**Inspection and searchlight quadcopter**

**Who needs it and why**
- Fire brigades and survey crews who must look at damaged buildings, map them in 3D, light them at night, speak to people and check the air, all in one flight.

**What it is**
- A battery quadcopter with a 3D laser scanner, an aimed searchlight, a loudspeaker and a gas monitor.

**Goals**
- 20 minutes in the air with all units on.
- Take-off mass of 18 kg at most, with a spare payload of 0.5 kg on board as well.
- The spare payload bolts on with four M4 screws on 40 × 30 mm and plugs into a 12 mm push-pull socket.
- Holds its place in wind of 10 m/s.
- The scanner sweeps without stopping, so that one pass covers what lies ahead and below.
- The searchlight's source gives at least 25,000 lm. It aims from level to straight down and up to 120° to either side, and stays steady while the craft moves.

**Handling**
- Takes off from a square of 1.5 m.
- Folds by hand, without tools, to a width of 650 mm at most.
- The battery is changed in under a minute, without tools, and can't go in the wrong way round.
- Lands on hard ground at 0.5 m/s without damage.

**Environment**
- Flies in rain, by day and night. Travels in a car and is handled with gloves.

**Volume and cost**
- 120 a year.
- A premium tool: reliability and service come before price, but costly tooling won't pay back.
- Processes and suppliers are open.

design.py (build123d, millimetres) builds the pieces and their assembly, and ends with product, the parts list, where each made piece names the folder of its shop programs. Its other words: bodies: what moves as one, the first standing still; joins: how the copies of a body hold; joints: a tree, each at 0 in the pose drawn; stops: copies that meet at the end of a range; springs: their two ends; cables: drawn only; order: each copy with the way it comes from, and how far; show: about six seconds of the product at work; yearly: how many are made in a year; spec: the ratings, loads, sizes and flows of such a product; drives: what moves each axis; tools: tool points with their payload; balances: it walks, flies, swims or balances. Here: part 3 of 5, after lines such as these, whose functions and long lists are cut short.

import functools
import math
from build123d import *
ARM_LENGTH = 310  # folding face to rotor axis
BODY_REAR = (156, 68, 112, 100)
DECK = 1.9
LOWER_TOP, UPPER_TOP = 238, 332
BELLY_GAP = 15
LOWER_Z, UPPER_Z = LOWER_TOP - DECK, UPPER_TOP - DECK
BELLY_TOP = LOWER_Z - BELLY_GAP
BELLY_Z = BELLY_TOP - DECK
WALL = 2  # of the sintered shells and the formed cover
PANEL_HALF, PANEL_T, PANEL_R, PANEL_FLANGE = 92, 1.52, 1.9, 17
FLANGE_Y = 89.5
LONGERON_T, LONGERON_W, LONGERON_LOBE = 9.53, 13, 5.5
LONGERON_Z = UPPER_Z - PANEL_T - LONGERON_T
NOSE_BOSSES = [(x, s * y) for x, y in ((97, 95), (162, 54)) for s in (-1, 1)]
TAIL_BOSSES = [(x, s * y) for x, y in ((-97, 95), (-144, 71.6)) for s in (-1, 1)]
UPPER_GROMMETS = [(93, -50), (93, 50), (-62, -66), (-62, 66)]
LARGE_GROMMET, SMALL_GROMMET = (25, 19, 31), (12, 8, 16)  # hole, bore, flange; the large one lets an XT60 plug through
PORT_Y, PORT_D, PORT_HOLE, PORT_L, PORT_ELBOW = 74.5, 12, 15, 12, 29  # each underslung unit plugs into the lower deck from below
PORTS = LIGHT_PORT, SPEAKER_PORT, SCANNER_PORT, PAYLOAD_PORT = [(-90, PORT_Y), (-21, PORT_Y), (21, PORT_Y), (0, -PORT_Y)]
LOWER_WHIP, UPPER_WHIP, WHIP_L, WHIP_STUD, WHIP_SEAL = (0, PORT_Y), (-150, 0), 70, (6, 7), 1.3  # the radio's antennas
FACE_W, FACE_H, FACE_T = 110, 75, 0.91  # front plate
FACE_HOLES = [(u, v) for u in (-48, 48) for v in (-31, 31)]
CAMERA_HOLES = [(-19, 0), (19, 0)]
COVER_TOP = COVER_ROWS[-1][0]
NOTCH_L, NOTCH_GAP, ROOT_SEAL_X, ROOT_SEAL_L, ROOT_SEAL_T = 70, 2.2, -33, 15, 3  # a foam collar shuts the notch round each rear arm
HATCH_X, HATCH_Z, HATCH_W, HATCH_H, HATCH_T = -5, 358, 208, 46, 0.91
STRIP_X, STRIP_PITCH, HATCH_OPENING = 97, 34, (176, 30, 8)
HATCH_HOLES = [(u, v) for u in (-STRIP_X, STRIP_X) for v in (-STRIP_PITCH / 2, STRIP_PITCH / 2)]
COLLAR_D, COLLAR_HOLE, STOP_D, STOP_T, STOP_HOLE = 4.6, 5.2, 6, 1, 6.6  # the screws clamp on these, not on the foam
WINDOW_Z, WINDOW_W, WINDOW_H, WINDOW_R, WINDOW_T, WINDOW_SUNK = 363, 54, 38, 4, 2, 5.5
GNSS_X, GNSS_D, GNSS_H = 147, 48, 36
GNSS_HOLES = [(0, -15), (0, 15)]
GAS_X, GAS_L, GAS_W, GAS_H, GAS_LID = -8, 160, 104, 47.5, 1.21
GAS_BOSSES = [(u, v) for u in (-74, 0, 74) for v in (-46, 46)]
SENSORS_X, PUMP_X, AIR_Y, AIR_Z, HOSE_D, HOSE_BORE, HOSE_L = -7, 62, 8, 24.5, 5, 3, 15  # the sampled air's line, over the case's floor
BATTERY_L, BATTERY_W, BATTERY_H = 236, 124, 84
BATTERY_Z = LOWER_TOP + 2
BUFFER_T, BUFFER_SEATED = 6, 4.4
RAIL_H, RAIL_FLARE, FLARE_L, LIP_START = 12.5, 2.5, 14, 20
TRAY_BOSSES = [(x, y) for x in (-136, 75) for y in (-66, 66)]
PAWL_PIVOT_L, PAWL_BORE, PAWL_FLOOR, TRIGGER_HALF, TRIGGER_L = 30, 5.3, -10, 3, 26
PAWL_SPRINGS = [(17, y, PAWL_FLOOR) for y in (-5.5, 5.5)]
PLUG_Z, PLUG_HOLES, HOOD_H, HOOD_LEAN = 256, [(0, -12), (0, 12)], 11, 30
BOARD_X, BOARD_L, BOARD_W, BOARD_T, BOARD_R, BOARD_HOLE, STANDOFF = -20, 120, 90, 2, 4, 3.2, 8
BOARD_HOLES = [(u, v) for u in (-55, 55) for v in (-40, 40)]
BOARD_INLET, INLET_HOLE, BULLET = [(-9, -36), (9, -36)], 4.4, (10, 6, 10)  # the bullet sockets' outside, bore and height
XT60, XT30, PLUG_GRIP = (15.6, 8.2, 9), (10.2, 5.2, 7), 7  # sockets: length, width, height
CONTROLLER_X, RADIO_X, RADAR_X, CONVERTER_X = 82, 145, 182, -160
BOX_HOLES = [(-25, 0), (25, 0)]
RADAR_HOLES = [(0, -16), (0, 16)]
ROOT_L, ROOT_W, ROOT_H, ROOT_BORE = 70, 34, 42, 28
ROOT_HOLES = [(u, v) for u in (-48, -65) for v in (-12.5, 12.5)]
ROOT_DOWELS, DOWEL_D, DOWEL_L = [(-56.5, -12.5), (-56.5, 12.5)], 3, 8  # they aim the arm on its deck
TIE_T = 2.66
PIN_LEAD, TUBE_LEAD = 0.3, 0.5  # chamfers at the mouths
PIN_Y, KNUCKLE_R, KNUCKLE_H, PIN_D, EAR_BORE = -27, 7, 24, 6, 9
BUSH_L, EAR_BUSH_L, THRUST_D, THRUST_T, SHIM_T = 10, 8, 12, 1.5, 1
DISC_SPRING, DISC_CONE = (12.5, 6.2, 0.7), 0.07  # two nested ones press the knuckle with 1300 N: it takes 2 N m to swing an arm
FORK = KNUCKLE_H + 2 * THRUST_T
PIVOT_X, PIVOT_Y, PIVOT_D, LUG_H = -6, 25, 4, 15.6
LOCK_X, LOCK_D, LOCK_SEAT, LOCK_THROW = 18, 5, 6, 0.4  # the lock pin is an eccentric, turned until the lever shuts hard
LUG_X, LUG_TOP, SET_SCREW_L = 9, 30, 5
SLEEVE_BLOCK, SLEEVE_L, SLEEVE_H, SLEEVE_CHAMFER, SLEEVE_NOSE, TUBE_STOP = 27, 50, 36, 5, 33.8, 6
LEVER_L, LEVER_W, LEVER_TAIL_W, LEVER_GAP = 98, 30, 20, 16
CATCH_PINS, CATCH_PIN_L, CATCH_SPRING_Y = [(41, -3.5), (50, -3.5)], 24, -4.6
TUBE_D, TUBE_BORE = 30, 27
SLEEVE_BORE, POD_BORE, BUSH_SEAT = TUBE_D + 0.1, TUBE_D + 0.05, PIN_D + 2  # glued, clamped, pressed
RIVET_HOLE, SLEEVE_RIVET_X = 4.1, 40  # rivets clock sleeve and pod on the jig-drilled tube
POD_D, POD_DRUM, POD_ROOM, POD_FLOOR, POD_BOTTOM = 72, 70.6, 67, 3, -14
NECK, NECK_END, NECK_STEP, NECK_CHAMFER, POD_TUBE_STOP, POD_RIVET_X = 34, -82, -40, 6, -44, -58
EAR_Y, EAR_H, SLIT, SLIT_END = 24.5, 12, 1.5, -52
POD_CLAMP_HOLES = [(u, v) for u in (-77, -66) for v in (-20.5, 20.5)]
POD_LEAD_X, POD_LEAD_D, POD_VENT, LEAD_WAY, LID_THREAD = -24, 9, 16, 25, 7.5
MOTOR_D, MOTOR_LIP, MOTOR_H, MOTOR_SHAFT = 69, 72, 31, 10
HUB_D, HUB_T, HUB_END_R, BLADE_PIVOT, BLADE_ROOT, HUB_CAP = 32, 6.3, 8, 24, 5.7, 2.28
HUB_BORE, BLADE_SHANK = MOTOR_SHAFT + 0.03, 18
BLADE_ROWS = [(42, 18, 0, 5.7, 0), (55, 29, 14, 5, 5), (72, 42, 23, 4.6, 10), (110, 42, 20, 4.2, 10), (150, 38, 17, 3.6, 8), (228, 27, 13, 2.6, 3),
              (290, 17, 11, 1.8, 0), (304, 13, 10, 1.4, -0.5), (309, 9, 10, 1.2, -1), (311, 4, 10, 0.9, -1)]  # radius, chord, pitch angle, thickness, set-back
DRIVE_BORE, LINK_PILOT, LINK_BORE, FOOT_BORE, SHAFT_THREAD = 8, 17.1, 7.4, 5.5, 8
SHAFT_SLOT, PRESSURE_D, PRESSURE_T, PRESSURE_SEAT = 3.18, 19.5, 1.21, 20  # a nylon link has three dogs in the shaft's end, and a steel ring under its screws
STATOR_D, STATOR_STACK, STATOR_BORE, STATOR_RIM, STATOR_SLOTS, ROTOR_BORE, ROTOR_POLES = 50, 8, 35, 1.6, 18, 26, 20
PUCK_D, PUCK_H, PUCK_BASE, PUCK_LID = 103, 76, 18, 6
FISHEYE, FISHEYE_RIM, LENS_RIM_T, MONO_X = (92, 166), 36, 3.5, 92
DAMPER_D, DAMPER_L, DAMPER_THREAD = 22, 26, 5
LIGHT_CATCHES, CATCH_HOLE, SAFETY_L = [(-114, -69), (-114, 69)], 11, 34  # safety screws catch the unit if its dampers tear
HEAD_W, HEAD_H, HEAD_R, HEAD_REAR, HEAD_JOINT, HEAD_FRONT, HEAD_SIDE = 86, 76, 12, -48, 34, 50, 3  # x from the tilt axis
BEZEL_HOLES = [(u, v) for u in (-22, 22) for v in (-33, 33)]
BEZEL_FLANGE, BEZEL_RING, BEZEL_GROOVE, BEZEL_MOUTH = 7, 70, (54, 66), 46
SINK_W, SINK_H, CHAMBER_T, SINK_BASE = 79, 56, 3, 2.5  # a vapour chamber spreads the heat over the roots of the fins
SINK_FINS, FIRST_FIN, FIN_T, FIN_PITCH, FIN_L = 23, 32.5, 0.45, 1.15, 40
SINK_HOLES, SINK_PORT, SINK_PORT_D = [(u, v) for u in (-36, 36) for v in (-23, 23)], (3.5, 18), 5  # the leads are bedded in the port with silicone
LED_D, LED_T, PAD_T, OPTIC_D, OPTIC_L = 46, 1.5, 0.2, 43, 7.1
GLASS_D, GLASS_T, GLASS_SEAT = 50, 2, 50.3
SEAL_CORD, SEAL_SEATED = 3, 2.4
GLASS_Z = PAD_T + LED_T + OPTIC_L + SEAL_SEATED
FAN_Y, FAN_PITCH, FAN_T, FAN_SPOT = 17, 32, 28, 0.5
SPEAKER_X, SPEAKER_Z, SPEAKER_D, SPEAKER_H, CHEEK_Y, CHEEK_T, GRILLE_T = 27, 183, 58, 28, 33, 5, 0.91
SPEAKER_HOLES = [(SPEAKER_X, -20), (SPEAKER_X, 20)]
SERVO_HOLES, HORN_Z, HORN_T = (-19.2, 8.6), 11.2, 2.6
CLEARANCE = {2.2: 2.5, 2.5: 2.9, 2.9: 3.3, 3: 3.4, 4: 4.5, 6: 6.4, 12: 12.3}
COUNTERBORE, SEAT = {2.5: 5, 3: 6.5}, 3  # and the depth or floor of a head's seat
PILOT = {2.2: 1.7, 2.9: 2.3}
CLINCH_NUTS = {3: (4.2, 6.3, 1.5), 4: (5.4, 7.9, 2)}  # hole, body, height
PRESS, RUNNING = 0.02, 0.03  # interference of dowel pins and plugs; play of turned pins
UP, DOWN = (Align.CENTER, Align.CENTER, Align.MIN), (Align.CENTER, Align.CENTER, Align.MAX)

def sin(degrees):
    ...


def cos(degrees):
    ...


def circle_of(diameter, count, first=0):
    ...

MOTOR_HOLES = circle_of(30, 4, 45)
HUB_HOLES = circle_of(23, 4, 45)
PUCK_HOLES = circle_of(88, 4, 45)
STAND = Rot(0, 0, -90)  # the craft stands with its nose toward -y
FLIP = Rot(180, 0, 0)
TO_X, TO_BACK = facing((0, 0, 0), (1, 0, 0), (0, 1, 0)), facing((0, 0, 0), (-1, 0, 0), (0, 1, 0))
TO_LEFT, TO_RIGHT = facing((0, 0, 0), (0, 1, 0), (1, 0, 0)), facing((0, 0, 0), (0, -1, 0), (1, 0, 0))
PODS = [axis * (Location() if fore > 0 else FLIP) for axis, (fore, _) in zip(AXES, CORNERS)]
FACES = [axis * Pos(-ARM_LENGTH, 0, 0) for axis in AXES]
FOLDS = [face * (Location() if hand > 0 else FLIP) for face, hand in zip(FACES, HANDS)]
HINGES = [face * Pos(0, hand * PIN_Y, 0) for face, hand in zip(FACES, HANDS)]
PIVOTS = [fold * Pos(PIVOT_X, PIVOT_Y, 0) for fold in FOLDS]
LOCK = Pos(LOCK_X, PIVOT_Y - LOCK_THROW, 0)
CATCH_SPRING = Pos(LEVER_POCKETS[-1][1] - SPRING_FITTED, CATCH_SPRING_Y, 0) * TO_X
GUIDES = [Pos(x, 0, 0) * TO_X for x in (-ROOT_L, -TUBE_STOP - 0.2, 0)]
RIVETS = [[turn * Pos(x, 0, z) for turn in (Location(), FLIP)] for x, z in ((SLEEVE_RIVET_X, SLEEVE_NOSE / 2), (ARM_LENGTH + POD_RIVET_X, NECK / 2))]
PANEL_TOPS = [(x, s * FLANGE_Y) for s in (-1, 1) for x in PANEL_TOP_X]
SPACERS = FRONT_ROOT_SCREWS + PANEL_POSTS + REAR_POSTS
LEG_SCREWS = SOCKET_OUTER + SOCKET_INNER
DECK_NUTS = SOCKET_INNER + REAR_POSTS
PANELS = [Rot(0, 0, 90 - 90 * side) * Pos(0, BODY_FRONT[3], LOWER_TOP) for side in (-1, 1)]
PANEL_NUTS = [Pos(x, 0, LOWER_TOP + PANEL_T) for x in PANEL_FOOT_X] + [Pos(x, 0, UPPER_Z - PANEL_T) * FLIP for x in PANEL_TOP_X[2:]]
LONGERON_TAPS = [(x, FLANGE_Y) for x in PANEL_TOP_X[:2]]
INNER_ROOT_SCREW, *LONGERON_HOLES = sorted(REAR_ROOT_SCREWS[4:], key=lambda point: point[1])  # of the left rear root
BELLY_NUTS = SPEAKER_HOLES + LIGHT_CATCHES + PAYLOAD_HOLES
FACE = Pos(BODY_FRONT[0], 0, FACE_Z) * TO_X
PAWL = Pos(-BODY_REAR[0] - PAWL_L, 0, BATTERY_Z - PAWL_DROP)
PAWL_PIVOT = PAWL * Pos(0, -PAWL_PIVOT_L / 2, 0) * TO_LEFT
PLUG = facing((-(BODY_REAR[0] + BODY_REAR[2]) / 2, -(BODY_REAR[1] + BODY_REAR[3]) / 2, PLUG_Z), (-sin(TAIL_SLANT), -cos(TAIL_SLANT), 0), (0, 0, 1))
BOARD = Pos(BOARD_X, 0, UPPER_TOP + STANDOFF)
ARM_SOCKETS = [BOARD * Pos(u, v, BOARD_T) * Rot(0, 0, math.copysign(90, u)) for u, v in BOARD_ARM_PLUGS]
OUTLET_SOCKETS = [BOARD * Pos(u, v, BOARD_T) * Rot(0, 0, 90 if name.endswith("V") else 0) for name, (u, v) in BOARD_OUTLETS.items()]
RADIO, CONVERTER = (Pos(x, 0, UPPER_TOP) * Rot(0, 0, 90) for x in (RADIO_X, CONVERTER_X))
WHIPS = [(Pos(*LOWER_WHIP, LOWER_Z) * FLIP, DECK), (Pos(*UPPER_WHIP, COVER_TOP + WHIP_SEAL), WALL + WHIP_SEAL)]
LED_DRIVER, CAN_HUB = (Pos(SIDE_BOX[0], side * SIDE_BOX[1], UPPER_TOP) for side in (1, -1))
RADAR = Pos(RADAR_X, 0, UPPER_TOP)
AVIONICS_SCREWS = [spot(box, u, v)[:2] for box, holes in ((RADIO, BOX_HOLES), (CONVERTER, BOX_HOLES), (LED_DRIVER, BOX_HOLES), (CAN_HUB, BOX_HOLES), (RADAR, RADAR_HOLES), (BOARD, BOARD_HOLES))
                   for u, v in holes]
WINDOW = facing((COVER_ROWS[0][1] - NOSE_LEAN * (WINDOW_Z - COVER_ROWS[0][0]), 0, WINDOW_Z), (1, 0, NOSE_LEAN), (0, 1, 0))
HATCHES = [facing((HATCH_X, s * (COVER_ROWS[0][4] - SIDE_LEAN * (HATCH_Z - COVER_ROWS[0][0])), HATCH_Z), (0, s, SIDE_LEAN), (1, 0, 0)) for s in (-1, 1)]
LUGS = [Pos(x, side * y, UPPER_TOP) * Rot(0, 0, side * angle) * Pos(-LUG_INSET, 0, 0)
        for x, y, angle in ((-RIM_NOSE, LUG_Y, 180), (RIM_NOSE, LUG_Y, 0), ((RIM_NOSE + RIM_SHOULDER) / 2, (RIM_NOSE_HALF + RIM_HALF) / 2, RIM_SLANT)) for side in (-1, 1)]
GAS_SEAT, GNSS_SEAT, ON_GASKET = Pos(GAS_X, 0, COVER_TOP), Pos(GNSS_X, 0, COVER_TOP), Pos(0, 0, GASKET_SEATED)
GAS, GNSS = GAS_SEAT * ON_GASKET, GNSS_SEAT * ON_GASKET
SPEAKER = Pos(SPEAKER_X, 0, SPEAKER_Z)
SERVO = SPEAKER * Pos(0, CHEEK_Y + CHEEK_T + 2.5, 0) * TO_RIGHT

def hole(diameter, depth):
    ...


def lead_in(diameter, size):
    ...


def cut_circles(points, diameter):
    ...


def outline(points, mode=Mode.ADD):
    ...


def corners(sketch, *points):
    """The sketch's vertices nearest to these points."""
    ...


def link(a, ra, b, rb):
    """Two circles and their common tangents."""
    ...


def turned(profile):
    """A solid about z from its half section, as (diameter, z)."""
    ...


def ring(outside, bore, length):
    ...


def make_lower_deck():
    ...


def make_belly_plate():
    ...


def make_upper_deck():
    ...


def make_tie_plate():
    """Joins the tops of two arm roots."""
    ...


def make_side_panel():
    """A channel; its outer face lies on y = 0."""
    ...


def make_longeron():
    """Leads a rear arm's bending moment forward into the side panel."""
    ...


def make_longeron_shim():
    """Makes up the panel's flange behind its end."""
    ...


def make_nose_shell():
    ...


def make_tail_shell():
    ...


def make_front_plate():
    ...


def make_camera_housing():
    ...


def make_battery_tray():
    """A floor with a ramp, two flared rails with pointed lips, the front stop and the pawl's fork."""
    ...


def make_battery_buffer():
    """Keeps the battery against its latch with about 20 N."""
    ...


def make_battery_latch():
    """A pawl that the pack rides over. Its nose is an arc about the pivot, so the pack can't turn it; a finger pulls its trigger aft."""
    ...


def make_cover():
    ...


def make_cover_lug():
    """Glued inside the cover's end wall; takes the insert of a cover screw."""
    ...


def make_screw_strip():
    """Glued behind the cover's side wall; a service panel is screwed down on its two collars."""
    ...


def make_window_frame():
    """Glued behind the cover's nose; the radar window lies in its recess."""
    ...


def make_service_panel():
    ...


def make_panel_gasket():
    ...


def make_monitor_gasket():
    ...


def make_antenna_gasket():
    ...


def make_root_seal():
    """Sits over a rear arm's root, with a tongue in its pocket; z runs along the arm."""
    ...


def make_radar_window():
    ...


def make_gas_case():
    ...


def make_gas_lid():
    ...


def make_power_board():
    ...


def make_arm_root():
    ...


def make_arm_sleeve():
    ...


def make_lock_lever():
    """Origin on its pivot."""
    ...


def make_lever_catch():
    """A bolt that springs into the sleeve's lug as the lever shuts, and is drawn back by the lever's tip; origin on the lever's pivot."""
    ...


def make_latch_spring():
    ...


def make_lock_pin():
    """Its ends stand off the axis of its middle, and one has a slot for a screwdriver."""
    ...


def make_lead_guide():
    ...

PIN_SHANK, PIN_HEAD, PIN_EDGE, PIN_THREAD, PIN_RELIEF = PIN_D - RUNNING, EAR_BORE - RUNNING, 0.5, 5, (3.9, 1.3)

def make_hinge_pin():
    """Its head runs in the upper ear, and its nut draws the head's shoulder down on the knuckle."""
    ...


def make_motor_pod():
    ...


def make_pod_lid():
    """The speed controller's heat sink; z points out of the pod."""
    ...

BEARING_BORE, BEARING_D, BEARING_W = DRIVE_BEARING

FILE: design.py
def make_lamp_bezel():
    """It clamps glass, O-ring and LED board against the heat sink, metal on metal; z runs out along the beam."""
    length = HEAD_FRONT - HEAD_JOINT
    with BuildPart() as bezel:
        with BuildSketch():
            RectangleRounded(HEAD_W, HEAD_H, HEAD_R - 2)
            cut_circles(SINK_HOLES, 3)
        extrude(amount=BEZEL_FLANGE)
        with BuildSketch():
            Circle(BEZEL_RING / 2)
            Circle(BEZEL_GROOVE[1] / 2, mode=Mode.SUBTRACT)
            Circle(BEZEL_GROOVE[0] / 2)
        extrude(amount=length)
        with Locations(FLIP):
            hole(GLASS_SEAT, GLASS_Z + GLASS_T)
            hole(BEZEL_MOUTH, length)
            lead_in(GLASS_SEAT, TUBE_LEAD)
        with Locations(*[(u, v, BEZEL_FLANGE) for u, v in BEZEL_HOLES]):
            hole(CLEARANCE[2.9], BEZEL_FLANGE)
            hole(COUNTERBORE[3], BEZEL_FLANGE - SEAT)
    return bezel.part


def sink_plate(thickness):
    """The outline that vapour chamber and heat sink share."""
    with BuildPart() as plate:
        with BuildSketch():
            Rectangle(SINK_W, SINK_H)
            cut_circles(SINK_HOLES, CLEARANCE[3])
            cut_circles([SINK_PORT], SINK_PORT_D)
        extrude(amount=-thickness)
    return plate.part


def make_heat_sink():
    """Skived fins beside the tilt drive."""
    with BuildPart() as sink:
        add(sink_plate(SINK_BASE))
        with Locations(*[(FIRST_FIN - k * FIN_PITCH, 0, -SINK_BASE) for k in range(SINK_FINS)]):
            Box(FIN_T, SINK_H, FIN_L, align=DOWN)
    return sink.part


OPTIC_RING = [(OPTIC_D + 0.2, 0), (GLASS_D - 0.6, 0), (GLASS_D, 0.3), (GLASS_D, OPTIC_L), (OPTIC_D + 0.2, OPTIC_L)]


def make_optic_ring():
    """Centres the collimators, carries the glass's O-ring and presses the LED board on the heat sink."""
    return turned(OPTIC_RING)


# ---- Loudspeaker

def make_speaker_bracket():
    """Origin on the speaker's tilt axis."""
    top = BELLY_Z - SPEAKER_Z
    with BuildPart() as bracket:
        with BuildSketch(Plane.XZ) as side:
            outline([(-50, top), (30, top), (30, 6), (16, -12), (-28, -12), (-50, 14)])
            fillet(side.vertices().group_by(Axis.Y)[0] + corners(side, (30, 6), (-50, 14)), 8)
            with Locations((-14, 19)):
                SlotOverall(44, 9, mode=Mode.SUBTRACT)
        extrude(amount=CHEEK_Y + CHEEK_T, both=True)
        with Locations((0, 0, top - 3)):
            Box(120, 2 * CHEEK_Y, 60, align=DOWN, mode=Mode.SUBTRACT)
        with Locations(*[(x - SPEAKER_X, y, top) for x, y in SPEAKER_HOLES]):
            hole(CLEARANCE[4], 3)
        with Locations(Pos(0, -CHEEK_Y - CHEEK_T, 0) * TO_RIGHT):
            hole(5.2, CHEEK_T)
        with Locations(SPEAKER.inverse() * SERVO * Pos(0, 0, 2.5) * FLIP):
            with Locations((sum(SERVO_HOLES) / 2, 0)):
                Box(23.3, 12.7, CHEEK_T, align=DOWN, mode=Mode.SUBTRACT)  # for a micro servo
            with Locations(*[(u, 0) for u in SERVO_HOLES]):
                Cylinder(2.2, CHEEK_T + 2, align=DOWN)
                hole(PILOT[2.2], CHEEK_T + 2)
    return bracket.part


def horn_outline(less=0):
    for side in (-1, 1):
        link((0, 0), 3.4 - less, (4 * side, 0), 1.8 - less)


def make_speaker_pod():
    """It speaks toward -z."""
    half, seat = SPEAKER_H / 2, -8
    with BuildPart() as pod:
        add(turned([(SPEAKER_D, -half), (SPEAKER_D, half - 5), (SPEAKER_D - 10, half), (0, half), (0, half - WALL), (SPEAKER_D - 12, half - WALL), (SPEAKER_D - 4, half - 6),
                    (SPEAKER_D - 4, seat + 2), (49, seat + 2), (49, seat), (52.3, seat), (52.3, GRILLE_T - half), (55.3, GRILLE_T - half), (55.3, -half)]))
        with Locations(Pos(0, 0.8 - CHEEK_Y, 0) * TO_RIGHT):
            Cylinder(5, 10, align=DOWN)
            hole(5, 9)
        horn = SPEAKER.inverse() * SERVO * Pos(0, 0, HORN_Z)
        with Locations(horn):
            Cylinder(7.5, 4.5, align=UP)
        with BuildSketch(Plane(horn)):  # the servo's horn keys into it
            horn_outline(PRESS)
        extrude(amount=HORN_T + 0.4, mode=Mode.SUBTRACT)
        with Locations((-18, 0, half)):
            hole(4, WALL)
    return pod.part


def make_speaker_grille():
    with BuildPart() as grille:
        with BuildSketch():
            Circle(27.5)
            cut_circles([(0, 0)] + circle_of(14, 6) + circle_of(28, 12) + circle_of(42, 18), 5)
        extrude(amount=GRILLE_T)
    return grille.part


# ---- Bought parts, to their catalogue sizes

SOCKET_HEADS = {2.5: (4.5, 2), 3: (5.5, 2.5)}  # ISO 4762: head, key
BUTTON_HEADS = {2.5: (4.7, 1.4, 1.5), 3: (5.7, 1.65, 2), 4: (7.6, 2.2, 2.5)}  # ISO 7380: head, height, key
PAN_HEADS = {2.2: (4.2, 1.8), 2.9: (5.5, 2.4)}
LOCK_NUTS = {3: (5.5, 2.4, 4), 4: (7, 3.2, 5), 5: (8, 4.7, 6.2)}  # ISO 10511: across flats, thread, height


def keyed(profile, top, key, depth):
    with BuildPart() as screw:
        add(turned(profile))
        with BuildSketch(Plane.XY.offset(top)):
            RegularPolygon(key / 2, 6, major_radius=False)
        extrude(amount=-depth, mode=Mode.SUBTRACT)
    return screw.part


def shank(size, length):
    return [(0, -length), (0.76 * size, -length), (size, 0.12 * size - length), (size, 0)]


@functools.cache
def cap_screw(size, length):
    head, key = SOCKET_HEADS[size]
    return keyed([*shank(size, length), (head, 0), (head, 0.9 * size), (0.9 * head, size), (0, size)], size, key, 0.55 * size)


@functools.cache
def button_screw(size, length):
    head, height, key = BUTTON_HEADS[size]
    return keyed([*shank(size, length), (head, 0), (head, 0.15 * height), (0.8 * head, 0.6 * height), (0.45 * head, height), (0, height)], height, key, 0.6 * height)


@functools.cache
def tapping_screw(size, length):
    head, height = PAN_HEADS[size]
    with BuildPart() as screw:
        add(turned([(0, -length), (0.2 * size, -length), (size, 0.8 * size - length), (size, 0), (head, 0), (head, 0.58 * height), (0.66 * head, height), (0, height)]))
        with Locations((0, 0, height), Pos(0, 0, height) * Rot(0, 0, 90)):
            Box(0.5 * head, 0.12 * head, 0.55 * height, align=DOWN, mode=Mode.SUBTRACT)
    return screw.part


@functools.cache
def shoulder_screw(length):
    """Shoulder 5, thread M4; the shoulder's end lies on z = 0."""
    return keyed([(0, -8), (3.2, -8), (4, -7.6), (4, -2), (3, -2), (3, 0), (5, 0), (5, length), (9, length), (9, length + 3.6), (8.2, length + 4), (0, length + 4)], length + 4, 2.5, 2)


def dowel(diameter, length, edge=0.4):
    return turned([(0, 0), (diameter - 2 * edge, 0), (diameter, edge), (diameter, length - edge), (diameter - 2 * edge, length), (0, length)])


@functools.cache
def insert(size, length):
    return turned([(size, 0), (size + 1, 0), (size + 1, -length), (size, -length)])


@functools.cache
def clinch_nut(size):
    neck, body, height = CLINCH_NUTS[size]
    return turned([(size, -0.9), (neck, -0.9), (neck, 0), (body, 0), (body, height), (size, height)])


def hexagon(size, length, flats=None):
    """A nut, or a standoff that is tapped through."""
    with BuildPart() as part:
        with BuildSketch():
            RegularPolygon((flats or LOCK_NUTS[size][0]) / 2, 6, major_radius=False)
            Circle(size / 2, mode=Mode.SUBTRACT)
        extrude(amount=length)
    return part.part


@functools.cache
def lock_nut(size):
    flats, body, height = LOCK_NUTS[size]
    with BuildPart() as nut:
        add(hexagon(size, body))
        add(turned([(size, body), (0.94 * flats, body), (0.94 * flats, height - 0.4), (0.8 * flats, height), (size, height)]))
    return nut.part


def make_belly_standoff():
    """Its stud points to -z."""
    with BuildPart() as standoff:
        add(hexagon(4, BELLY_GAP, 8))
        add(turned([*shank(4, 8), (4, BELLY_GAP - 8), (0, BELLY_GAP - 8)]))
    return standoff.part


def make_set_screw():
    return keyed([*shank(4, SET_SCREW_L), (0, 0)], 0, 2, 2)


def make_disc_spring():
    outside, bore, thickness = DISC_SPRING
    return turned([(outside, 0), (outside, thickness), (bore, thickness + DISC_CONE), (bore, DISC_CONE)])


def make_blind_rivet():
    """As set, through a wall and the arm's tube."""
    grip = (NECK - TUBE_BORE) / 2
    return turned([(2.4, 1.7), (5, 1.5), (8.4, 0.6), (8.4, 0), (RIVET_HOLE, 0), (RIVET_HOLE, -grip - 0.16), (5.8, -grip - 0.32), (5.8, -grip - 2), (4, -grip - 4), (2.4, -grip - 4)])


def make_arm_tube():
    with BuildPart() as tube:
        add(ring(TUBE_D, TUBE_BORE, ARM_LENGTH + POD_TUBE_STOP - TUBE_STOP))
        with Locations(*[Pos(0, 0, pair[0].position.X - TUBE_STOP) * TO_LEFT for pair in RIVETS]):
            Cylinder(RIVET_HOLE / 2, 2 * TUBE_D, mode=Mode.SUBTRACT)
    return tube.part


def make_ear_bush():
    end = THRUST_T - EAR_BUSH_L
    return turned([(PIN_D, end), (EAR_BORE - 0.6, end), (EAR_BORE, end + 0.5), (EAR_BORE, 0), (THRUST_D, 0), (THRUST_D, THRUST_T), (PIN_D, THRUST_T)])


def flanged_bush(bore, length):
    return turned([(bore, 1 - length), (bore + 1.4, 1 - length), (bore + 2, 1.5 - length), (bore + 2, 0), (bore + 6, 0), (bore + 6, 1), (bore, 1)])


def grommet(size, bore, flange):
    """For a 2 mm panel, which lies under z = 0."""
    with BuildPart() as part:
        with Locations((0, 0, 1), (0, 0, -3)):
            Cylinder(flange / 2, 2)
        fillet(part.edges(), 0.8)
        Cylinder(size / 2, 2, align=DOWN)
        with Locations((0, 0, 2)):
            hole(bore, 6)
        fillet([e for e in part.edges().filter_by(GeomType.CIRCLE) if abs(e.radius - bore / 2) < 0.01], 0.4)
    return part.part


def make_damper():
    """A silicone ball with a tapped cap bonded into each end."""
    with BuildPart() as ball:
        with Locations((0, 0, DAMPER_L / 2)):
            Sphere(DAMPER_D / 2)
            Cylinder(6, DAMPER_L)
        with Locations(FLIP, (0, 0, DAMPER_L)):
            hole(4, DAMPER_THREAD)
    return ball.part


def make_glass_seal():
    with BuildPart() as seal:
        Torus((GLASS_D - SEAL_CORD) / 2, SEAL_CORD / 2)
    return seal.part


def make_collimator():
    """Seven total-reflection cones under one plate."""
    with BuildPart() as optic:
        with Locations((0, 0), *circle_of(28, 6)):
            Cone(3, 6.8, OPTIC_L - 1.3, align=UP)
            Cylinder(2.2, 2.5, align=UP, mode=Mode.SUBTRACT)
        with Locations((0, 0, OPTIC_L - 1.3)):
            Cylinder(OPTIC_D / 2, 1.3, align=UP)
    return optic.part


def make_led_module():
    """Seven emitters on a copper board."""
    with BuildPart() as board:
        Cylinder(LED_D / 2, LED_T, align=UP)
        with Locations((0, 0, LED_T)):
            with Locations((0, 0), *circle_of(28, 6)):
                Cylinder(2, 1.5, align=UP)
    return board.part


def make_thermal_pad():
    with BuildPart() as pad:
        with BuildSketch():
            Circle(LED_D / 2)
            cut_circles([SINK_PORT], SINK_PORT_D)
        extrude(amount=PAD_T)
    return pad.part


def make_fan():
    with BuildPart() as fan:
        with BuildSketch():
            RectangleRounded(40, 40, 3.4)
            Circle(18.7, mode=Mode.SUBTRACT)
            with GridLocations(FAN_PITCH, FAN_PITCH, 2, 2):
                Circle(1.75, mode=Mode.SUBTRACT)
        extrude(amount=FAN_T)
        Cylinder(11.5, FAN_T - 0.5, align=UP)
        with PolarLocations(14.5, 3):
            Box(10, 3, 2, align=UP)
        with Locations(*[Rot(0, 0, 360 * k / 7) * Pos(14.2, 0, FAN_T - 8) * Rot(60, 0, 0) for k in range(7)]):
            Box(6.8, 15, 0.8)
    return fan.part


def make_motor_base():
    """Foot, bearing tube and the stator's 24 teeth."""
    with BuildPart() as base:
        add(turned([(19, 0), (60, 0), (66, 2.5), (66, 4), (36, 4), (36, 7), (27, 7), (27, 22), (22, 22), (22, 16), (19, 16), (19, 8), (22, 8), (22, 2), (19, 2)]))
        with BuildSketch(Plane.XY.offset(8)):
            Circle(19)
            Circle(13.4, mode=Mode.SUBTRACT)
            with PolarLocations(24, 24):
                Rectangle(11, 2.4)
            with PolarLocations(30, 24):
                Rectangle(1.8, 6)
        extrude(amount=14)
        with Locations(*[Pos(u, v) * FLIP for u, v in MOTOR_HOLES]):
            hole(4, 6)
        with Locations((POD_LEAD_X, 0, 4)):
            hole(POD_LEAD_D, 4)
    return base.part


def make_motor_windings():
    """The end turns of the 24 coils."""
    with BuildPart() as coils:
        for z in (5.5, 22):
            with Locations((0, 0, z)):
                Cylinder(28.5, 2.5, align=UP)
                Cylinder(19.5, 2.5, align=UP, mode=Mode.SUBTRACT)
        with BuildSketch(Plane.XY.offset(8)):
            with PolarLocations(24.5, 24, 7.5):
                Trapezoid(4.4, 8, 82.5, rotation=90)
        extrude(amount=14)
    return coils.part


def make_motor_bell():
    """Vented bell with 28 magnets and the shaft."""
    with BuildPart() as bell:
        add(turned([(0, 0.4), (13, 0.4), (13, 2), (MOTOR_SHAFT, 2), (MOTOR_SHAFT, 22), (13, 22), (13, 23.5), (32, 23.5), (32, 25.2), (66.4, 25.2), (66.4, 5), (MOTOR_D, 5), (MOTOR_D, 24),
                    (MOTOR_LIP, 24.5), (MOTOR_LIP, 26.4), (MOTOR_D, 27.2), (38, 27.2), (HUB_D, MOTOR_H), (MOTOR_SHAFT, MOTOR_H), (MOTOR_SHAFT, MOTOR_H + 3.5), (MOTOR_SHAFT - 1, MOTOR_H + 4), (0, MOTOR_H + 4)]))
        with BuildSketch(Plane.XY.offset(8)):
            with PolarLocations(32.4, 28):
                Rectangle(2, 5.6)
        extrude(amount=14)
        with BuildSketch(Plane.XY.offset(25)):
            with PolarLocations(25.5, 8, 22.5):
                RectangleRounded(9, 12, 3)
        extrude(amount=4, mode=Mode.SUBTRACT)
        with Locations(*[(u, v, MOTOR_H) for u, v in HUB_HOLES]):
            hole(3, 6.5)
    return bell.part


def blade(hand):
    """A folding blade of 24.5 x 13 inches, from its pivot along x; hand 1 turns anticlockwise."""
    with BuildPart() as part:
        for radius, chord, pitch, thickness, back in BLADE_ROWS:
            with BuildSketch(Plane.YZ.offset(radius - BLADE_PIVOT)):
                with Locations(Pos(-hand * back * cos(pitch), -back * sin(pitch)) * Rot(0, 0, hand * pitch)):
                    Ellipse(chord / 2 - 0.2, thickness / 2 - 0.1)
        loft(ruled=True)
        with BuildSketch(Plane.XY.offset(-BLADE_ROOT / 2)):
            Circle(BLADE_SHANK / 2)
            Rectangle(BLADE_ROWS[0][0] - BLADE_PIVOT + 1, BLADE_SHANK, align=(Align.MIN, Align.CENTER))
            Circle(2.55, mode=Mode.SUBTRACT)
        extrude(amount=BLADE_ROOT)
    return part.part


def bearing_ring(seat, play):
    """Either ring of a 6803; the row of balls is a bead on the inner ring that runs in the outer ring's race."""
    land, race, edge = 19.9 + play, 21.4 + play, 1.2 - play / 2
    half = [(seat, 0), (land, 0), (land, edge), (race, edge + 0.7)]
    return turned(half + [(d, BEARING_W - z) for d, z in reversed(half)])


def make_stator_stack():
    with BuildPart() as stack:
        add(ring(STATOR_D, STATOR_BORE, STATOR_STACK))
        with PolarLocations(STATOR_BORE / 2, STATOR_SLOTS):
            Box(2.4, 1.2, STATOR_STACK, align=UP, mode=Mode.SUBTRACT)
    return stack.part


def make_stator_windings():
    outer, inner = STATOR_D - 2 * STATOR_RIM, STATOR_BORE + 2.6
    with BuildPart() as windings:
        for z, out in ((0, -1), (STATOR_STACK, 1)):
            add(turned([(inner, z), (outer, z), (outer, z + 2.8 * out), (outer - 2.4, z + 4 * out), (inner + 2.4, z + 4 * out), (inner, z + 2.8 * out)]))
    return windings.part


def make_drive_rotor():
    outer = STATOR_BORE - 1.2
    with BuildPart() as rotor:
        with Locations((0, 0, 2)):
            add(ring(outer, ROTOR_BORE, STATOR_STACK))
            with PolarLocations(outer / 2, ROTOR_POLES):
                Box(4.4, 0.5, STATOR_STACK, align=UP, mode=Mode.SUBTRACT)
        add(ring(outer - 4, ROTOR_BORE, STATOR_STACK + 4))
    return rotor.part


def make_slip_ring_case():
    return turned([(5.2, 0), (30, 0), (30, 1.5), (12.5, 1.5), (12.5, 19), (0, 19), (0, 15), (5.2, 15)])


def make_slip_ring_rotor():
    return turned([(3, -10), (DRIVE_BORE - 0.05, -10), (DRIVE_BORE - 0.05, -0.3), (5, -0.3), (5, 14.8), (0, 14.8), (0, -1), (3, -1)])


def make_puck_base():
    with BuildPart() as base:
        add(turned([(0, 0), (PUCK_D, 0), (PUCK_D, PUCK_BASE - 1), (PUCK_D - 2, PUCK_BASE), (92, PUCK_BASE), (92, 8), (30, 8), (30, PUCK_BASE), (12, PUCK_BASE), (12, 60), (0, 60)]))
        with Locations(*[Pos(u, v) * FLIP for u, v in PUCK_HOLES]):
            hole(3, 6)
    return base.part


def make_puck_window():
    top = PUCK_H - PUCK_LID
    return turned([(92, PUCK_BASE), (97, PUCK_BASE), (95, top), (90, top)])


def make_puck_lid():
    top = PUCK_H - PUCK_LID
    return turned([(0, top + 3), (88, top + 3), (88, top), (100, top), (100, PUCK_H - 2), (96, PUCK_H), (0, PUCK_H)])


def make_puck_rotor():
    """Lens frame with its emitter and receiver boards."""
    frame_x = -1.8  # balances the lenses
    with BuildPart() as rotor:
        with Locations((0, 0, PUCK_BASE + 0.1)):
            Cylinder(41, 4, align=UP)
            with Locations((frame_x, 0)):
                Box(44, 56, 44, align=UP)
                with Locations((-28, -16), (-28, 16)):
                    Box(1.6, 24, 42, align=UP)
            Cylinder(6.04, 44, align=UP, mode=Mode.SUBTRACT)
        with Locations(*[Pos(frame_x + 22, y, 43) * TO_X for y in (-14, 14)]):
            Cylinder(13, 10, align=UP)
    return rotor.part


def lens_module(body, length, rim, dome, holes=()):
    """A round camera that is set into a wall, which lies under z = 0."""
    top = LENS_RIM_T
    with BuildPart() as camera:
        add(turned([(0, -length), (body, -length), (body, 0), (rim, 0), (rim, top - 1), (rim - 2, top), (body, top), (0.8 * body, top + 0.6 * dome), (0.45 * body, top + 0.9 * dome), (0, top + dome)]))
        if holes:
            with Locations(*[(u, v, top) for u, v in holes]):
                hole(CLEARANCE[2.2], top)
    return camera.part


def make_pilot_camera():
    with BuildPart() as camera:
        with Locations((0, 0, 3)):
            Box(28, 28, 10, align=UP)
        add(turned([(0, 12), (16, 12), (16, 21), (12, 21), (8, 22.5), (0, 23)]))
    return camera.part


def module(length, width, height, holes=(), fins=0):
    """An electronics unit in its case, with M3 holes underneath, and sockets on top or beside its fins."""
    with BuildPart() as unit:
        with BuildSketch():
            RectangleRounded(length, width, 3)
        extrude(amount=height)
        chamfer(unit.edges().group_by(Axis.Z)[-1], 0.8)
        if fins:
            with Locations((0, 0, height)):
                with GridLocations(0, (width - 6) / fins, 1, fins):
                    Box(length, 2, 3, align=DOWN, mode=Mode.SUBTRACT)
            with Locations((0, 0, height / 2 - 1)):
                with GridLocations(length, 0.4 * width, 2, 2):
                    Box(2, width / 4, 0.35 * height, mode=Mode.SUBTRACT)
        else:
            with Locations((0, 0, height)):
                with GridLocations(length / 5, width / 2, 4, 2):
                    Box(length / 7, width / 6, 2, mode=Mode.SUBTRACT)
        if holes:
            with Locations(*[Pos(u, v) * FLIP for u, v in holes]):
                hole(3, 6)
    return unit.part


def make_damping_pad():
    with BuildPart() as pad:
        with BuildSketch():
            RectangleRounded(64, 40, 3)
        extrude(amount=4)
    return pad.part


def make_gnss_antenna():
    with BuildPart() as antenna:
        Cylinder(GNSS_D / 2, GNSS_H, align=UP)
        fillet(antenna.edges().group_by(Axis.Z)[-1], 4)
        with Locations(*[Pos(u, v) * FLIP for u, v in GNSS_HOLES]):
            hole(3, 6)
    return antenna.part


def barb():
    """For a hose of 3 mm bore, along z."""
    return turned([(1.8, 0), (HOSE_BORE, 0), (HOSE_BORE, 2.5), (HOSE_BORE + 0.5, 2.5), (HOSE_BORE - 0.3, 5), (1.8, 5)])


def make_gas_sensors():
    """Eight electrochemical cells under a flow manifold, which lets the air out at its far end."""
    with BuildPart() as sensors:
        Box(92, 50, 4, align=UP)
        with GridLocations(23, 24, 4, 2):
            Cylinder(10, 21, align=UP)
        with Locations((0, 0, AIR_Z)):
            Box(92, 30, 7)
        with Locations(Pos(46, AIR_Y, AIR_Z) * TO_X, Pos(-46, -AIR_Y, AIR_Z) * TO_BACK):
            add(barb())
    return sensors.part


def make_gas_pump():
    with BuildPart() as pump:
        Box(16, 20, 28, align=UP)
        with Locations(Pos(0, -10, 12) * TO_RIGHT):
            Cylinder(7.5, 24, align=UP)
        with Locations(Pos(8, 0, AIR_Z) * TO_X, Pos(-8, 0, AIR_Z) * TO_BACK):
            add(barb())
    return pump.part


def make_battery():
    with BuildPart() as battery:
        Box(BATTERY_L, BATTERY_W, BATTERY_H, align=(Align.MIN, Align.CENTER, Align.MIN))
        chamfer(battery.edges().filter_by(Axis.X).group_by(Axis.Z)[-1], 4)
        chamfer(battery.edges().group_by(Axis.X)[-1], 2)
        with Locations(*[(LIP_START - 4, s * BATTERY_W / 2, 6) for s in (-1, 1)]):  # the grooves for the tray's lips are blind, so it goes in one way only
            Box(BATTERY_L, 4, 5, align=(Align.MIN, Align.CENTER, Align.MIN), mode=Mode.SUBTRACT)
        with BuildSketch(Plane.XY.offset(50)):  # handle
            RectangleRounded(52, 84, 9)
            RectangleRounded(40, 72, 4, mode=Mode.SUBTRACT)
        extrude(amount=14)
    return battery.part


def make_power_socket():
    with BuildPart() as socket:
        Box(26, 14, 8, align=DOWN)
        with BuildSketch():
            RectangleRounded(30, 32, 4)
            cut_circles(PLUG_HOLES, CLEARANCE[2.9])
        extrude(amount=2)
        with Locations((0, 0, -7)):
            add(keyed_block(23, 11, 9), mode=Mode.SUBTRACT)
    return socket.part

def make_power_plug():
    with BuildPart() as plug:
        with Locations((0, 0, -6)):
            add(keyed_block(23 + PRESS, 11 + PRESS, 8))
        with Locations((0, 0, 2)):
            Box(25, 13, 14, align=UP)
        with Locations(Pos(0, 0, HOOD_H) * Rot(-HOOD_LEAN, 0, 0)):  # its hood leads the cables aft
            Box(30, 30, 14, align=UP, mode=Mode.SUBTRACT)
    return plug.part


def keyed_block(length, width, height):
    """A connector's body; two cut corners key it."""
    with BuildPart() as block:
        Box(length, width, height, align=UP)
        chamfer(block.edges().filter_by(Axis.Z).group_by(Axis.X)[-1], 0.3 * width)
    return block.part


@functools.cache
def board_socket(length, width, height):
    with BuildPart() as socket:
        add(keyed_block(length, width, height))
        with Locations((0, 0, 2)):
            add(keyed_block(length - 2, width - 2, height), mode=Mode.SUBTRACT)
    return socket.part


@functools.cache
def lead_plug(length, width, height, grip=PLUG_GRIP):
    """In its socket's frame."""
    with BuildPart() as plug:
        with Locations((0, 0, 2)):
            add(keyed_block(length - 2 + PRESS, width - 2 + PRESS, height - 2))
        with Locations((0, 0, height)):
            add(keyed_block(length, width, grip))
    return plug.part


def make_hub_plug():
    """Bedded with silicone, it keeps rain out of the tilt shaft."""
    inside, skirt = PRESSURE_SEAT - 2, PRESSURE_SEAT - 0.2
    return turned([(0, 0), (inside, 0), (inside, -2), (skirt - 0.6, -2), (skirt, -1.5), (skirt, 0), (23, 0), (22, 0.8), (0, 1)])


def make_main_socket():
    outside, bore, height = BULLET
    return turned([(0, 0), (outside, 0), (outside, height), (bore, height), (bore, 1), (0, 1)])


def make_main_plug():
    """In its socket's frame."""
    outside, bore, height = BULLET
    return turned([(0, 1.5), (bore - 1, 1.5), (bore + PRESS, 2), (bore + PRESS, height), (outside, height), (outside, height + PLUG_GRIP), (0, height + PLUG_GRIP)])


def make_port_socket():
    """Its flange lies under the deck's underside, z = 0."""
    with BuildPart() as socket:
        add(turned([(9, -1.5), (PORT_HOLE, -1.5), (PORT_HOLE, 0), (PORT_D, 0), (PORT_D, 8), (10.5, 8), (10.5, PORT_L), (0, PORT_L), (0, 6), (9, 6)]))
        with Locations((4.5, 0)):
            Box(2, 1.6, 6, align=UP)
    return socket.part


def make_port_plug():
    """In its socket's frame; the cable leaves toward -y."""
    with BuildPart() as plug:
        add(turned([(0, -PORT_ELBOW - 5), (9, -PORT_ELBOW - 5), (11, -PORT_ELBOW - 4), (11, 6 - PORT_ELBOW), (PORT_D, 6 - PORT_ELBOW), (PORT_D, -1.5), (9 + PRESS, -1.5), (9 + PRESS, 5), (8, 5.5), (0, 5.5)]))
        with Locations(Pos(0, 0, -PORT_ELBOW) * TO_RIGHT):
            Cylinder(3.8, PORT_D, align=UP)
        with Locations((4.5, 0, -0.2)):
            Box(2.4, 2, 6, align=UP, mode=Mode.SUBTRACT)
    return plug.part


def make_whip():
    stud, length = WHIP_STUD
    return turned([(0, -length), (stud, -length), (stud, 0), (12, 0), (12, 18), (9, 24), (7.5, WHIP_L - 2), (5, WHIP_L), (0, WHIP_L)])


def make_speaker_driver():
    return turned([(52, -11), (52, -8), (48, -8), (32, 0), (32, 9), (0, 9), (0, -6), (16, -4.5), (46, -11)])


def make_servo_case():
    with BuildPart() as case:
        with Locations((sum(SERVO_HOLES) / 2, 0, -15.9)):
            Box(22.8, 12.2, 22.7, align=UP)
        with BuildSketch():
            with Locations((sum(SERVO_HOLES) / 2, 0)):
                RectangleRounded(32.3, 12.2, 1)
            cut_circles([(u, 0) for u in SERVO_HOLES], 2.3)
        extrude(amount=2.5)
        Cylinder(5.8, 10.8, align=UP)
        with Locations((0, 0, 10.8)):
            hole(4.9, 4)
    return case.part


def make_servo_output():
    """The splined shaft with its short two-armed horn."""
    with BuildPart() as output:
        with BuildSketch(Plane.XY.offset(HORN_Z)):
            horn_outline()
        extrude(amount=HORN_T)
        with Locations((0, 0, HORN_Z)):
            Cylinder(2.4, 4.3, align=DOWN)
    return output.part


if __name__ == "__main__":
    once = functools.cache(lambda make, *sizes: make(*sizes))
    big, small = tapping_screw(2.9, 9.5), tapping_screw(2.2, 6.5)
    assembly = Compound(children=[
        # body
        STAND * Pos(0, 0, LOWER_Z) * make_lower_deck(),  # Lower deck-1
        STAND * Pos(0, 0, BELLY_Z) * make_belly_plate(),  # Belly plate-1
        STAND * Pos(0, 0, UPPER_Z) * make_upper_deck(),  # Upper deck-1
        *[STAND * panel * once(make_side_panel) for panel in PANELS],  # Side panel
        *[STAND * Pos(0, side * FLANGE_Y, 0) * place * clinch_nut(4) for side in (-1, 1) for place in PANEL_NUTS],  # Panel nut
        *[STAND * Pos(0, 0, LONGERON_Z) * turn * once(make_longeron) for turn in (Pos(0, 0, LONGERON_T) * FLIP, Location())],  # Longeron
        *[STAND * Pos(0, 0, UPPER_Z) * turn * once(make_longeron_shim) for turn in (FLIP, Pos(0, 0, -PANEL_T))],  # Longeron shim
        *[STAND * Pos(x, side * y, UPPER_TOP) * button_screw(4, 12) for side in (-1, 1) for x, y in LONGERON_TAPS],  # Longeron screw
        *[STAND * Pos(x, y, LOWER_TOP) * clinch_nut(4) for x, y in DECK_NUTS],  # Deck nut
        *[STAND * Pos(x, y, BELLY_TOP) * clinch_nut(4) for x, y in BELLY_NUTS],  # Belly nut
        *[STAND * Pos(x, y, LOWER_Z) * FLIP * once(make_belly_standoff) for x, y in SPACERS],  # Belly spacer
        *[STAND * Pos(x, y, BELLY_Z) * FLIP * button_screw(4, 8) for x, y in SPACERS],  # Belly screw
        *[STAND * Pos(x, y, BELLY_Z) * FLIP * button_screw(4, 25) for x, y in LEG_SCREWS],  # Leg screw
        *[STAND * Pos(x, y, UPPER_TOP) * button_screw(4, 8) for x, y in PANEL_TOPS if x > 0],  # Deck screw
        *[STAND * Pos(x, y, BELLY_Z - SAFETY_L) * once(ring, 8, 4.3, SAFETY_L) for x, y in LIGHT_CATCHES],  # Safety spacer
        *[STAND * Pos(x, y, BELLY_Z - SAFETY_L) * FLIP * once(ring, 16, 4.3, 1.2) for x, y in LIGHT_CATCHES],  # Safety washer
        *[STAND * Pos(x, y, BELLY_Z - SAFETY_L - 1.2) * FLIP * button_screw(4, 40) for x, y in LIGHT_CATCHES],  # Safety screw
        STAND * make_nose_shell(),  # Nose shell-1
        STAND * make_tail_shell(),  # Tail shell-1
        *[STAND * Pos(x, y, LOWER_Z) * FLIP * big for x, y in NOSE_BOSSES + TAIL_BOSSES + TRAY_BOSSES],  # Lower shell screw
        *[STAND * Pos(x, y, UPPER_TOP) * big for x, y in NOSE_BOSSES + TAIL_BOSSES],  # Upper shell screw
        STAND * FACE * make_front_plate(),  # Front plate-1
        *[STAND * FACE * Pos(u, v, FACE_T) * small for u, v in FACE_HOLES],  # Front plate screw
        STAND * FACE * Pos(0, 0, FACE_T) * make_camera_housing(),  # Camera housing-1
        STAND * FACE * Pos(0, 0, FACE_T) * make_pilot_camera(),  # Pilot camera-1
        *[STAND * FACE * Pos(u, v) * FLIP * small for u, v in CAMERA_HOLES],  # Camera screw
        *[STAND * Pos(x, y, UPPER_TOP) * once(grommet, *LARGE_GROMMET) for x, y in UPPER_GROMMETS],  # Large grommet
        *[STAND * Pos(x, y, LOWER_Z) * once(make_port_socket) for x, y in PORTS],  # Port socket
        *[STAND * Pos(x, y, LOWER_TOP) * once(hexagon, PORT_D, 2.5, 15) for x, y in PORTS],  # Port nut
        *[STAND * Pos(x, y, LOWER_Z) * once(make_port_plug) for x, y in PORTS[:3]],  # Port plug
        *[STAND * place * once(make_whip) for place, _ in WHIPS],  # Radio antenna
        STAND * Pos(*UPPER_WHIP, COVER_TOP) * ring(12, WHIP_STUD[0], 1.5),  # Antenna seal-1
        *[STAND * place * Pos(0, 0, -wall) * FLIP * once(hexagon, WHIP_STUD[0], 2.5, 10) for place, wall in WHIPS],  # Antenna nut
        # battery
        STAND * Pos(0, 0, LOWER_TOP) * make_battery_tray(),  # Battery tray-1
        STAND * Pos(-BODY_REAR[0], 0, BATTERY_Z) * make_battery(),  # Battery-1
        STAND * Pos(BATTERY_L + BUFFER_SEATED - BODY_REAR[0], 0, BATTERY_Z + 6.3) * TO_BACK * make_battery_buffer(),  # Battery buffer-1
        STAND * PAWL * make_battery_latch(),  # Battery latch-1
        *[STAND * PAWL * Pos(*seat) * once(make_latch_spring) for seat in PAWL_SPRINGS],  # Latch spring
        STAND * PAWL_PIVOT * shoulder_screw(PAWL_PIVOT_L),  # Latch screw-1
        STAND * PAWL_PIVOT * FLIP * ring(8, 4.3, 2),  # Latch washer-1
        STAND * PAWL_PIVOT * FLIP * Pos(0, 0, 2) * lock_nut(4),  # Latch nut-1
        STAND * PLUG * make_power_socket(),  # Power socket-1
        *[STAND * PLUG * Pos(u, v, 2) * big for u, v in PLUG_HOLES],  # Power socket screw
        STAND * PLUG * make_power_plug(),  # Power plug-1
        # avionics
        STAND * BOARD * make_power_board(),  # Power board-1
        *[STAND * BOARD * Pos(u, v, -STANDOFF) * once(hexagon, 3, STANDOFF) for u, v in BOARD_HOLES],  # Standoff
        *[STAND * BOARD * Pos(u, v, BOARD_T) * button_screw(3, 5) for u, v in BOARD_HOLES],  # Board screw
        *[STAND * BOARD * Pos(u, v, BOARD_T) * once(make_main_socket) for u, v in BOARD_INLET],  # Main socket
        *[STAND * BOARD * Pos(u, v, BOARD_T) * once(make_main_plug) for u, v in BOARD_INLET],  # Main plug
        *[STAND * place * board_socket(*XT60) for place in ARM_SOCKETS],  # Arm socket
        *[STAND * place * lead_plug(*XT60) for place in ARM_SOCKETS],  # Arm plug
        *[STAND * place * board_socket(*XT30) for place in OUTLET_SOCKETS],  # Outlet socket
        *[STAND * place * lead_plug(*XT30) for place in OUTLET_SOCKETS],  # Outlet plug
        *[STAND * Pos(x, y, UPPER_Z) * FLIP * button_screw(3, 6) for x, y in AVIONICS_SCREWS],  # Avionics screw
        STAND * Pos(CONTROLLER_X, 0, UPPER_TOP) * make_damping_pad(),  # Damping pad-1
        STAND * Pos(CONTROLLER_X, 0, UPPER_TOP + 4) * module(70, 44, 20),  # Flight controller-1
        STAND * RADIO * module(70, 46, 18, BOX_HOLES, 8),  # Radio-1
        STAND * CONVERTER * module(64, 44, 14, BOX_HOLES, 7),  # Payload converter-1
        STAND * LED_DRIVER * module(70, 30, 20, BOX_HOLES, 5),  # LED driver-1
        STAND * CAN_HUB * module(70, 30, 12, BOX_HOLES),  # CAN hub-1
        STAND * RADAR * module(14, 48, 54, RADAR_HOLES),  # Radar-1
        # cover and gas monitor
        STAND * make_cover(),  # Cover-1
        *[STAND * face * Pos(ROOT_SEAL_X, 0, 0) * TO_X * once(make_root_seal) for face in FACES[2:]],  # Root seal
        *[STAND * lug * once(make_cover_lug) for lug in LUGS],  # Cover lug
        *[STAND * lug * FLIP * insert(3, 5) for lug in LUGS],  # Cover insert
        *[STAND * lug * Pos(0, 0, -DECK) * FLIP * button_screw(3, 8) for lug in LUGS],  # Cover screw
        *[STAND * hatch * Pos(u, 0, -WALL - 0.05) * once(make_screw_strip) for hatch in HATCHES for u in (-STRIP_X, STRIP_X)],  # Screw strip
        *[STAND * hatch * once(make_panel_gasket) for hatch in HATCHES],  # Panel gasket
        *[STAND * hatch * ON_GASKET * once(make_service_panel) for hatch in HATCHES],  # Service panel
        *[STAND * hatch * ON_GASKET * Pos(u, v, HATCH_T) * tapping_screw(2.2, 9.5) for hatch in HATCHES for u, v in HATCH_HOLES],  # Service panel screw
        STAND * WINDOW * Pos(0, 0, -WALL - 0.05) * make_window_frame(),  # Window frame-1
        STAND * WINDOW * Pos(0, 0, -WINDOW_SUNK) * make_radar_window(),  # Radar window-1
        STAND * GNSS * make_gnss_antenna(),  # Satellite antenna-1
        STAND * GNSS_SEAT * make_antenna_gasket(),  # Antenna gasket-1
        *[STAND * GNSS * Pos(u, v, -STOP_T) * once(ring, STOP_D, 3.2, STOP_T) for u, v in GNSS_HOLES],  # Antenna washer
        *[STAND * GNSS_SEAT * Pos(u, v, -WALL) * FLIP * button_screw(3, 8) for u, v in GNSS_HOLES],  # Antenna screw
        STAND * GAS * make_gas_case(),  # Gas monitor case-1
        STAND * GAS * Pos(0, 0, GAS_H + STOP_T) * make_gas_lid(),  # Gas monitor lid-1
        STAND * GAS * Pos(SENSORS_X, 0, WALL) * make_gas_sensors(),  # Gas sensors-1
        STAND * GAS * Pos(PUMP_X, AIR_Y, WALL) * make_gas_pump(),  # Gas pump-1
        *[STAND * GAS * Pos(x, AIR_Y, WALL + AIR_Z) * TO_X * once(ring, HOSE_D, HOSE_BORE, HOSE_L) for x in (PUMP_X - 8 - HOSE_L, PUMP_X + 8)],  # Gas hose
        *[STAND * GAS * Pos(u, v, GAS_H + STOP_T + GAS_LID) * big for u, v in GAS_BOSSES],  # Gas lid screw
        *[STAND * seat * once(make_monitor_gasket) for seat in (GAS_SEAT, GAS * Pos(0, 0, GAS_H))],  # Monitor gasket
        *[STAND * GAS_SEAT * Pos(u, v, -WALL) * FLIP * big for u, v in GAS_BOSSES],  # Gas case screw
        # arms
        *[STAND * fold * once(make_arm_root) for fold in FOLDS],  # Arm root
        *[STAND * face * Pos(u, v, -ROOT_H / 2 - DECK) * once(dowel, DOWEL_D, DOWEL_L, 0.3) for face in FACES for u, v in ROOT_DOWELS],  # Root dowel
        *[STAND * face * place * once(make_lead_guide) for face in FACES for place in GUIDES],  # Lead guide
        *[STAND * place * once(make_tie_plate) for place in (Pos(0, 0, LOWER_TOP + ROOT_H), Pos(0, 0, UPPER_TOP + ROOT_H) * Rot(0, 0, 180))],  # Tie plate
        *[STAND * face * Pos(u, v, ROOT_H / 2 + TIE_T) * button_screw(4, 10) for face in FACES for u, v in ROOT_HOLES],  # Tie screw
        *[STAND * Pos(x, side * y, UPPER_Z) * FLIP * button_screw(4, 8) for side in (-1, 1) for x, y in [INNER_ROOT_SCREW]],  # Short root screw
        *[STAND * Pos(x, side * y, LONGERON_Z) * FLIP * button_screw(4, 20) for side in (-1, 1) for x, y in LONGERON_HOLES],  # Long root screw
        *[STAND * fold * once(make_arm_sleeve) for fold in FOLDS],  # Arm sleeve
        *[STAND * hinge * turn * Pos(0, 0, KNUCKLE_H / 2 - PIN_LEAD - BUSH_L) * once(ring, BUSH_SEAT, PIN_D, BUSH_L) for hinge in HINGES for turn in (Location(), FLIP)],  # Hinge bush
        *[STAND * hinge * Pos(0, 0, -FORK / 2) * once(make_ear_bush) for hinge in HINGES],  # Ear bush
        *[STAND * hinge * Pos(0, 0, KNUCKLE_H / 2) * once(ring, THRUST_D, PIN_D, SHIM_T) for hinge in HINGES],  # Hinge shim
        *[STAND * hinge * once(make_hinge_pin) for hinge in HINGES],  # Hinge pin
        *[STAND * hinge * FLIP * Pos(0, 0, ROOT_H / 2 + k * DISC_SPRING[2]) * once(make_disc_spring) for hinge in HINGES for k in range(2)],  # Hinge spring
        *[STAND * hinge * FLIP * Pos(0, 0, ROOT_H / 2 + 2 * DISC_SPRING[2] + DISC_CONE) * lock_nut(PIN_THREAD) for hinge in HINGES],  # Hinge nut
        *[STAND * pivot * once(make_lock_lever) for pivot in PIVOTS],  # Lock lever
        *[STAND * pivot * once(make_lever_catch) for pivot in PIVOTS],  # Lever catch
        *[STAND * pivot * CATCH_SPRING * once(make_latch_spring) for pivot in PIVOTS],  # Catch spring
        *[STAND * pivot * Pos(x, y, -CATCH_PIN_L / 2) * once(dowel, DOWEL_D, CATCH_PIN_L, 0.3) for pivot in PIVOTS for x, y in CATCH_PINS],  # Catch pin
        *[STAND * pivot * Pos(0, 0, -LEVER_W / 2) * once(dowel, PIVOT_D, LEVER_W) for pivot in PIVOTS],  # Lever pin
        *[STAND * fold * LOCK * once(make_lock_pin) for fold in FOLDS],  # Lock pin
        *[STAND * fold * LOCK * Pos((RUNNING - LOCK_SEAT) / 2 - SET_SCREW_L, 0, 0) * TO_BACK * once(make_set_screw) for fold in FOLDS],  # Lock set screw
        *[STAND * face * Pos(TUBE_STOP, 0, 0) * TO_X * once(make_arm_tube) for face in FACES],  # Arm tube
        *[STAND * face * place * once(make_blind_rivet) for face in FACES for pair in RIVETS for place in pair],  # Tube rivet
        *[STAND * pod * once(make_motor_pod) for pod in PODS],  # Motor pod
        *[STAND * pod * Pos(u, v, EAR_H / 2) * cap_screw(3, 12) for pod in PODS for u, v in POD_CLAMP_HOLES],  # Pod clamp screw
        *[STAND * pod * Pos(0, 0, POD_BOTTOM) * FLIP * once(make_pod_lid) for pod in PODS],  # Pod lid
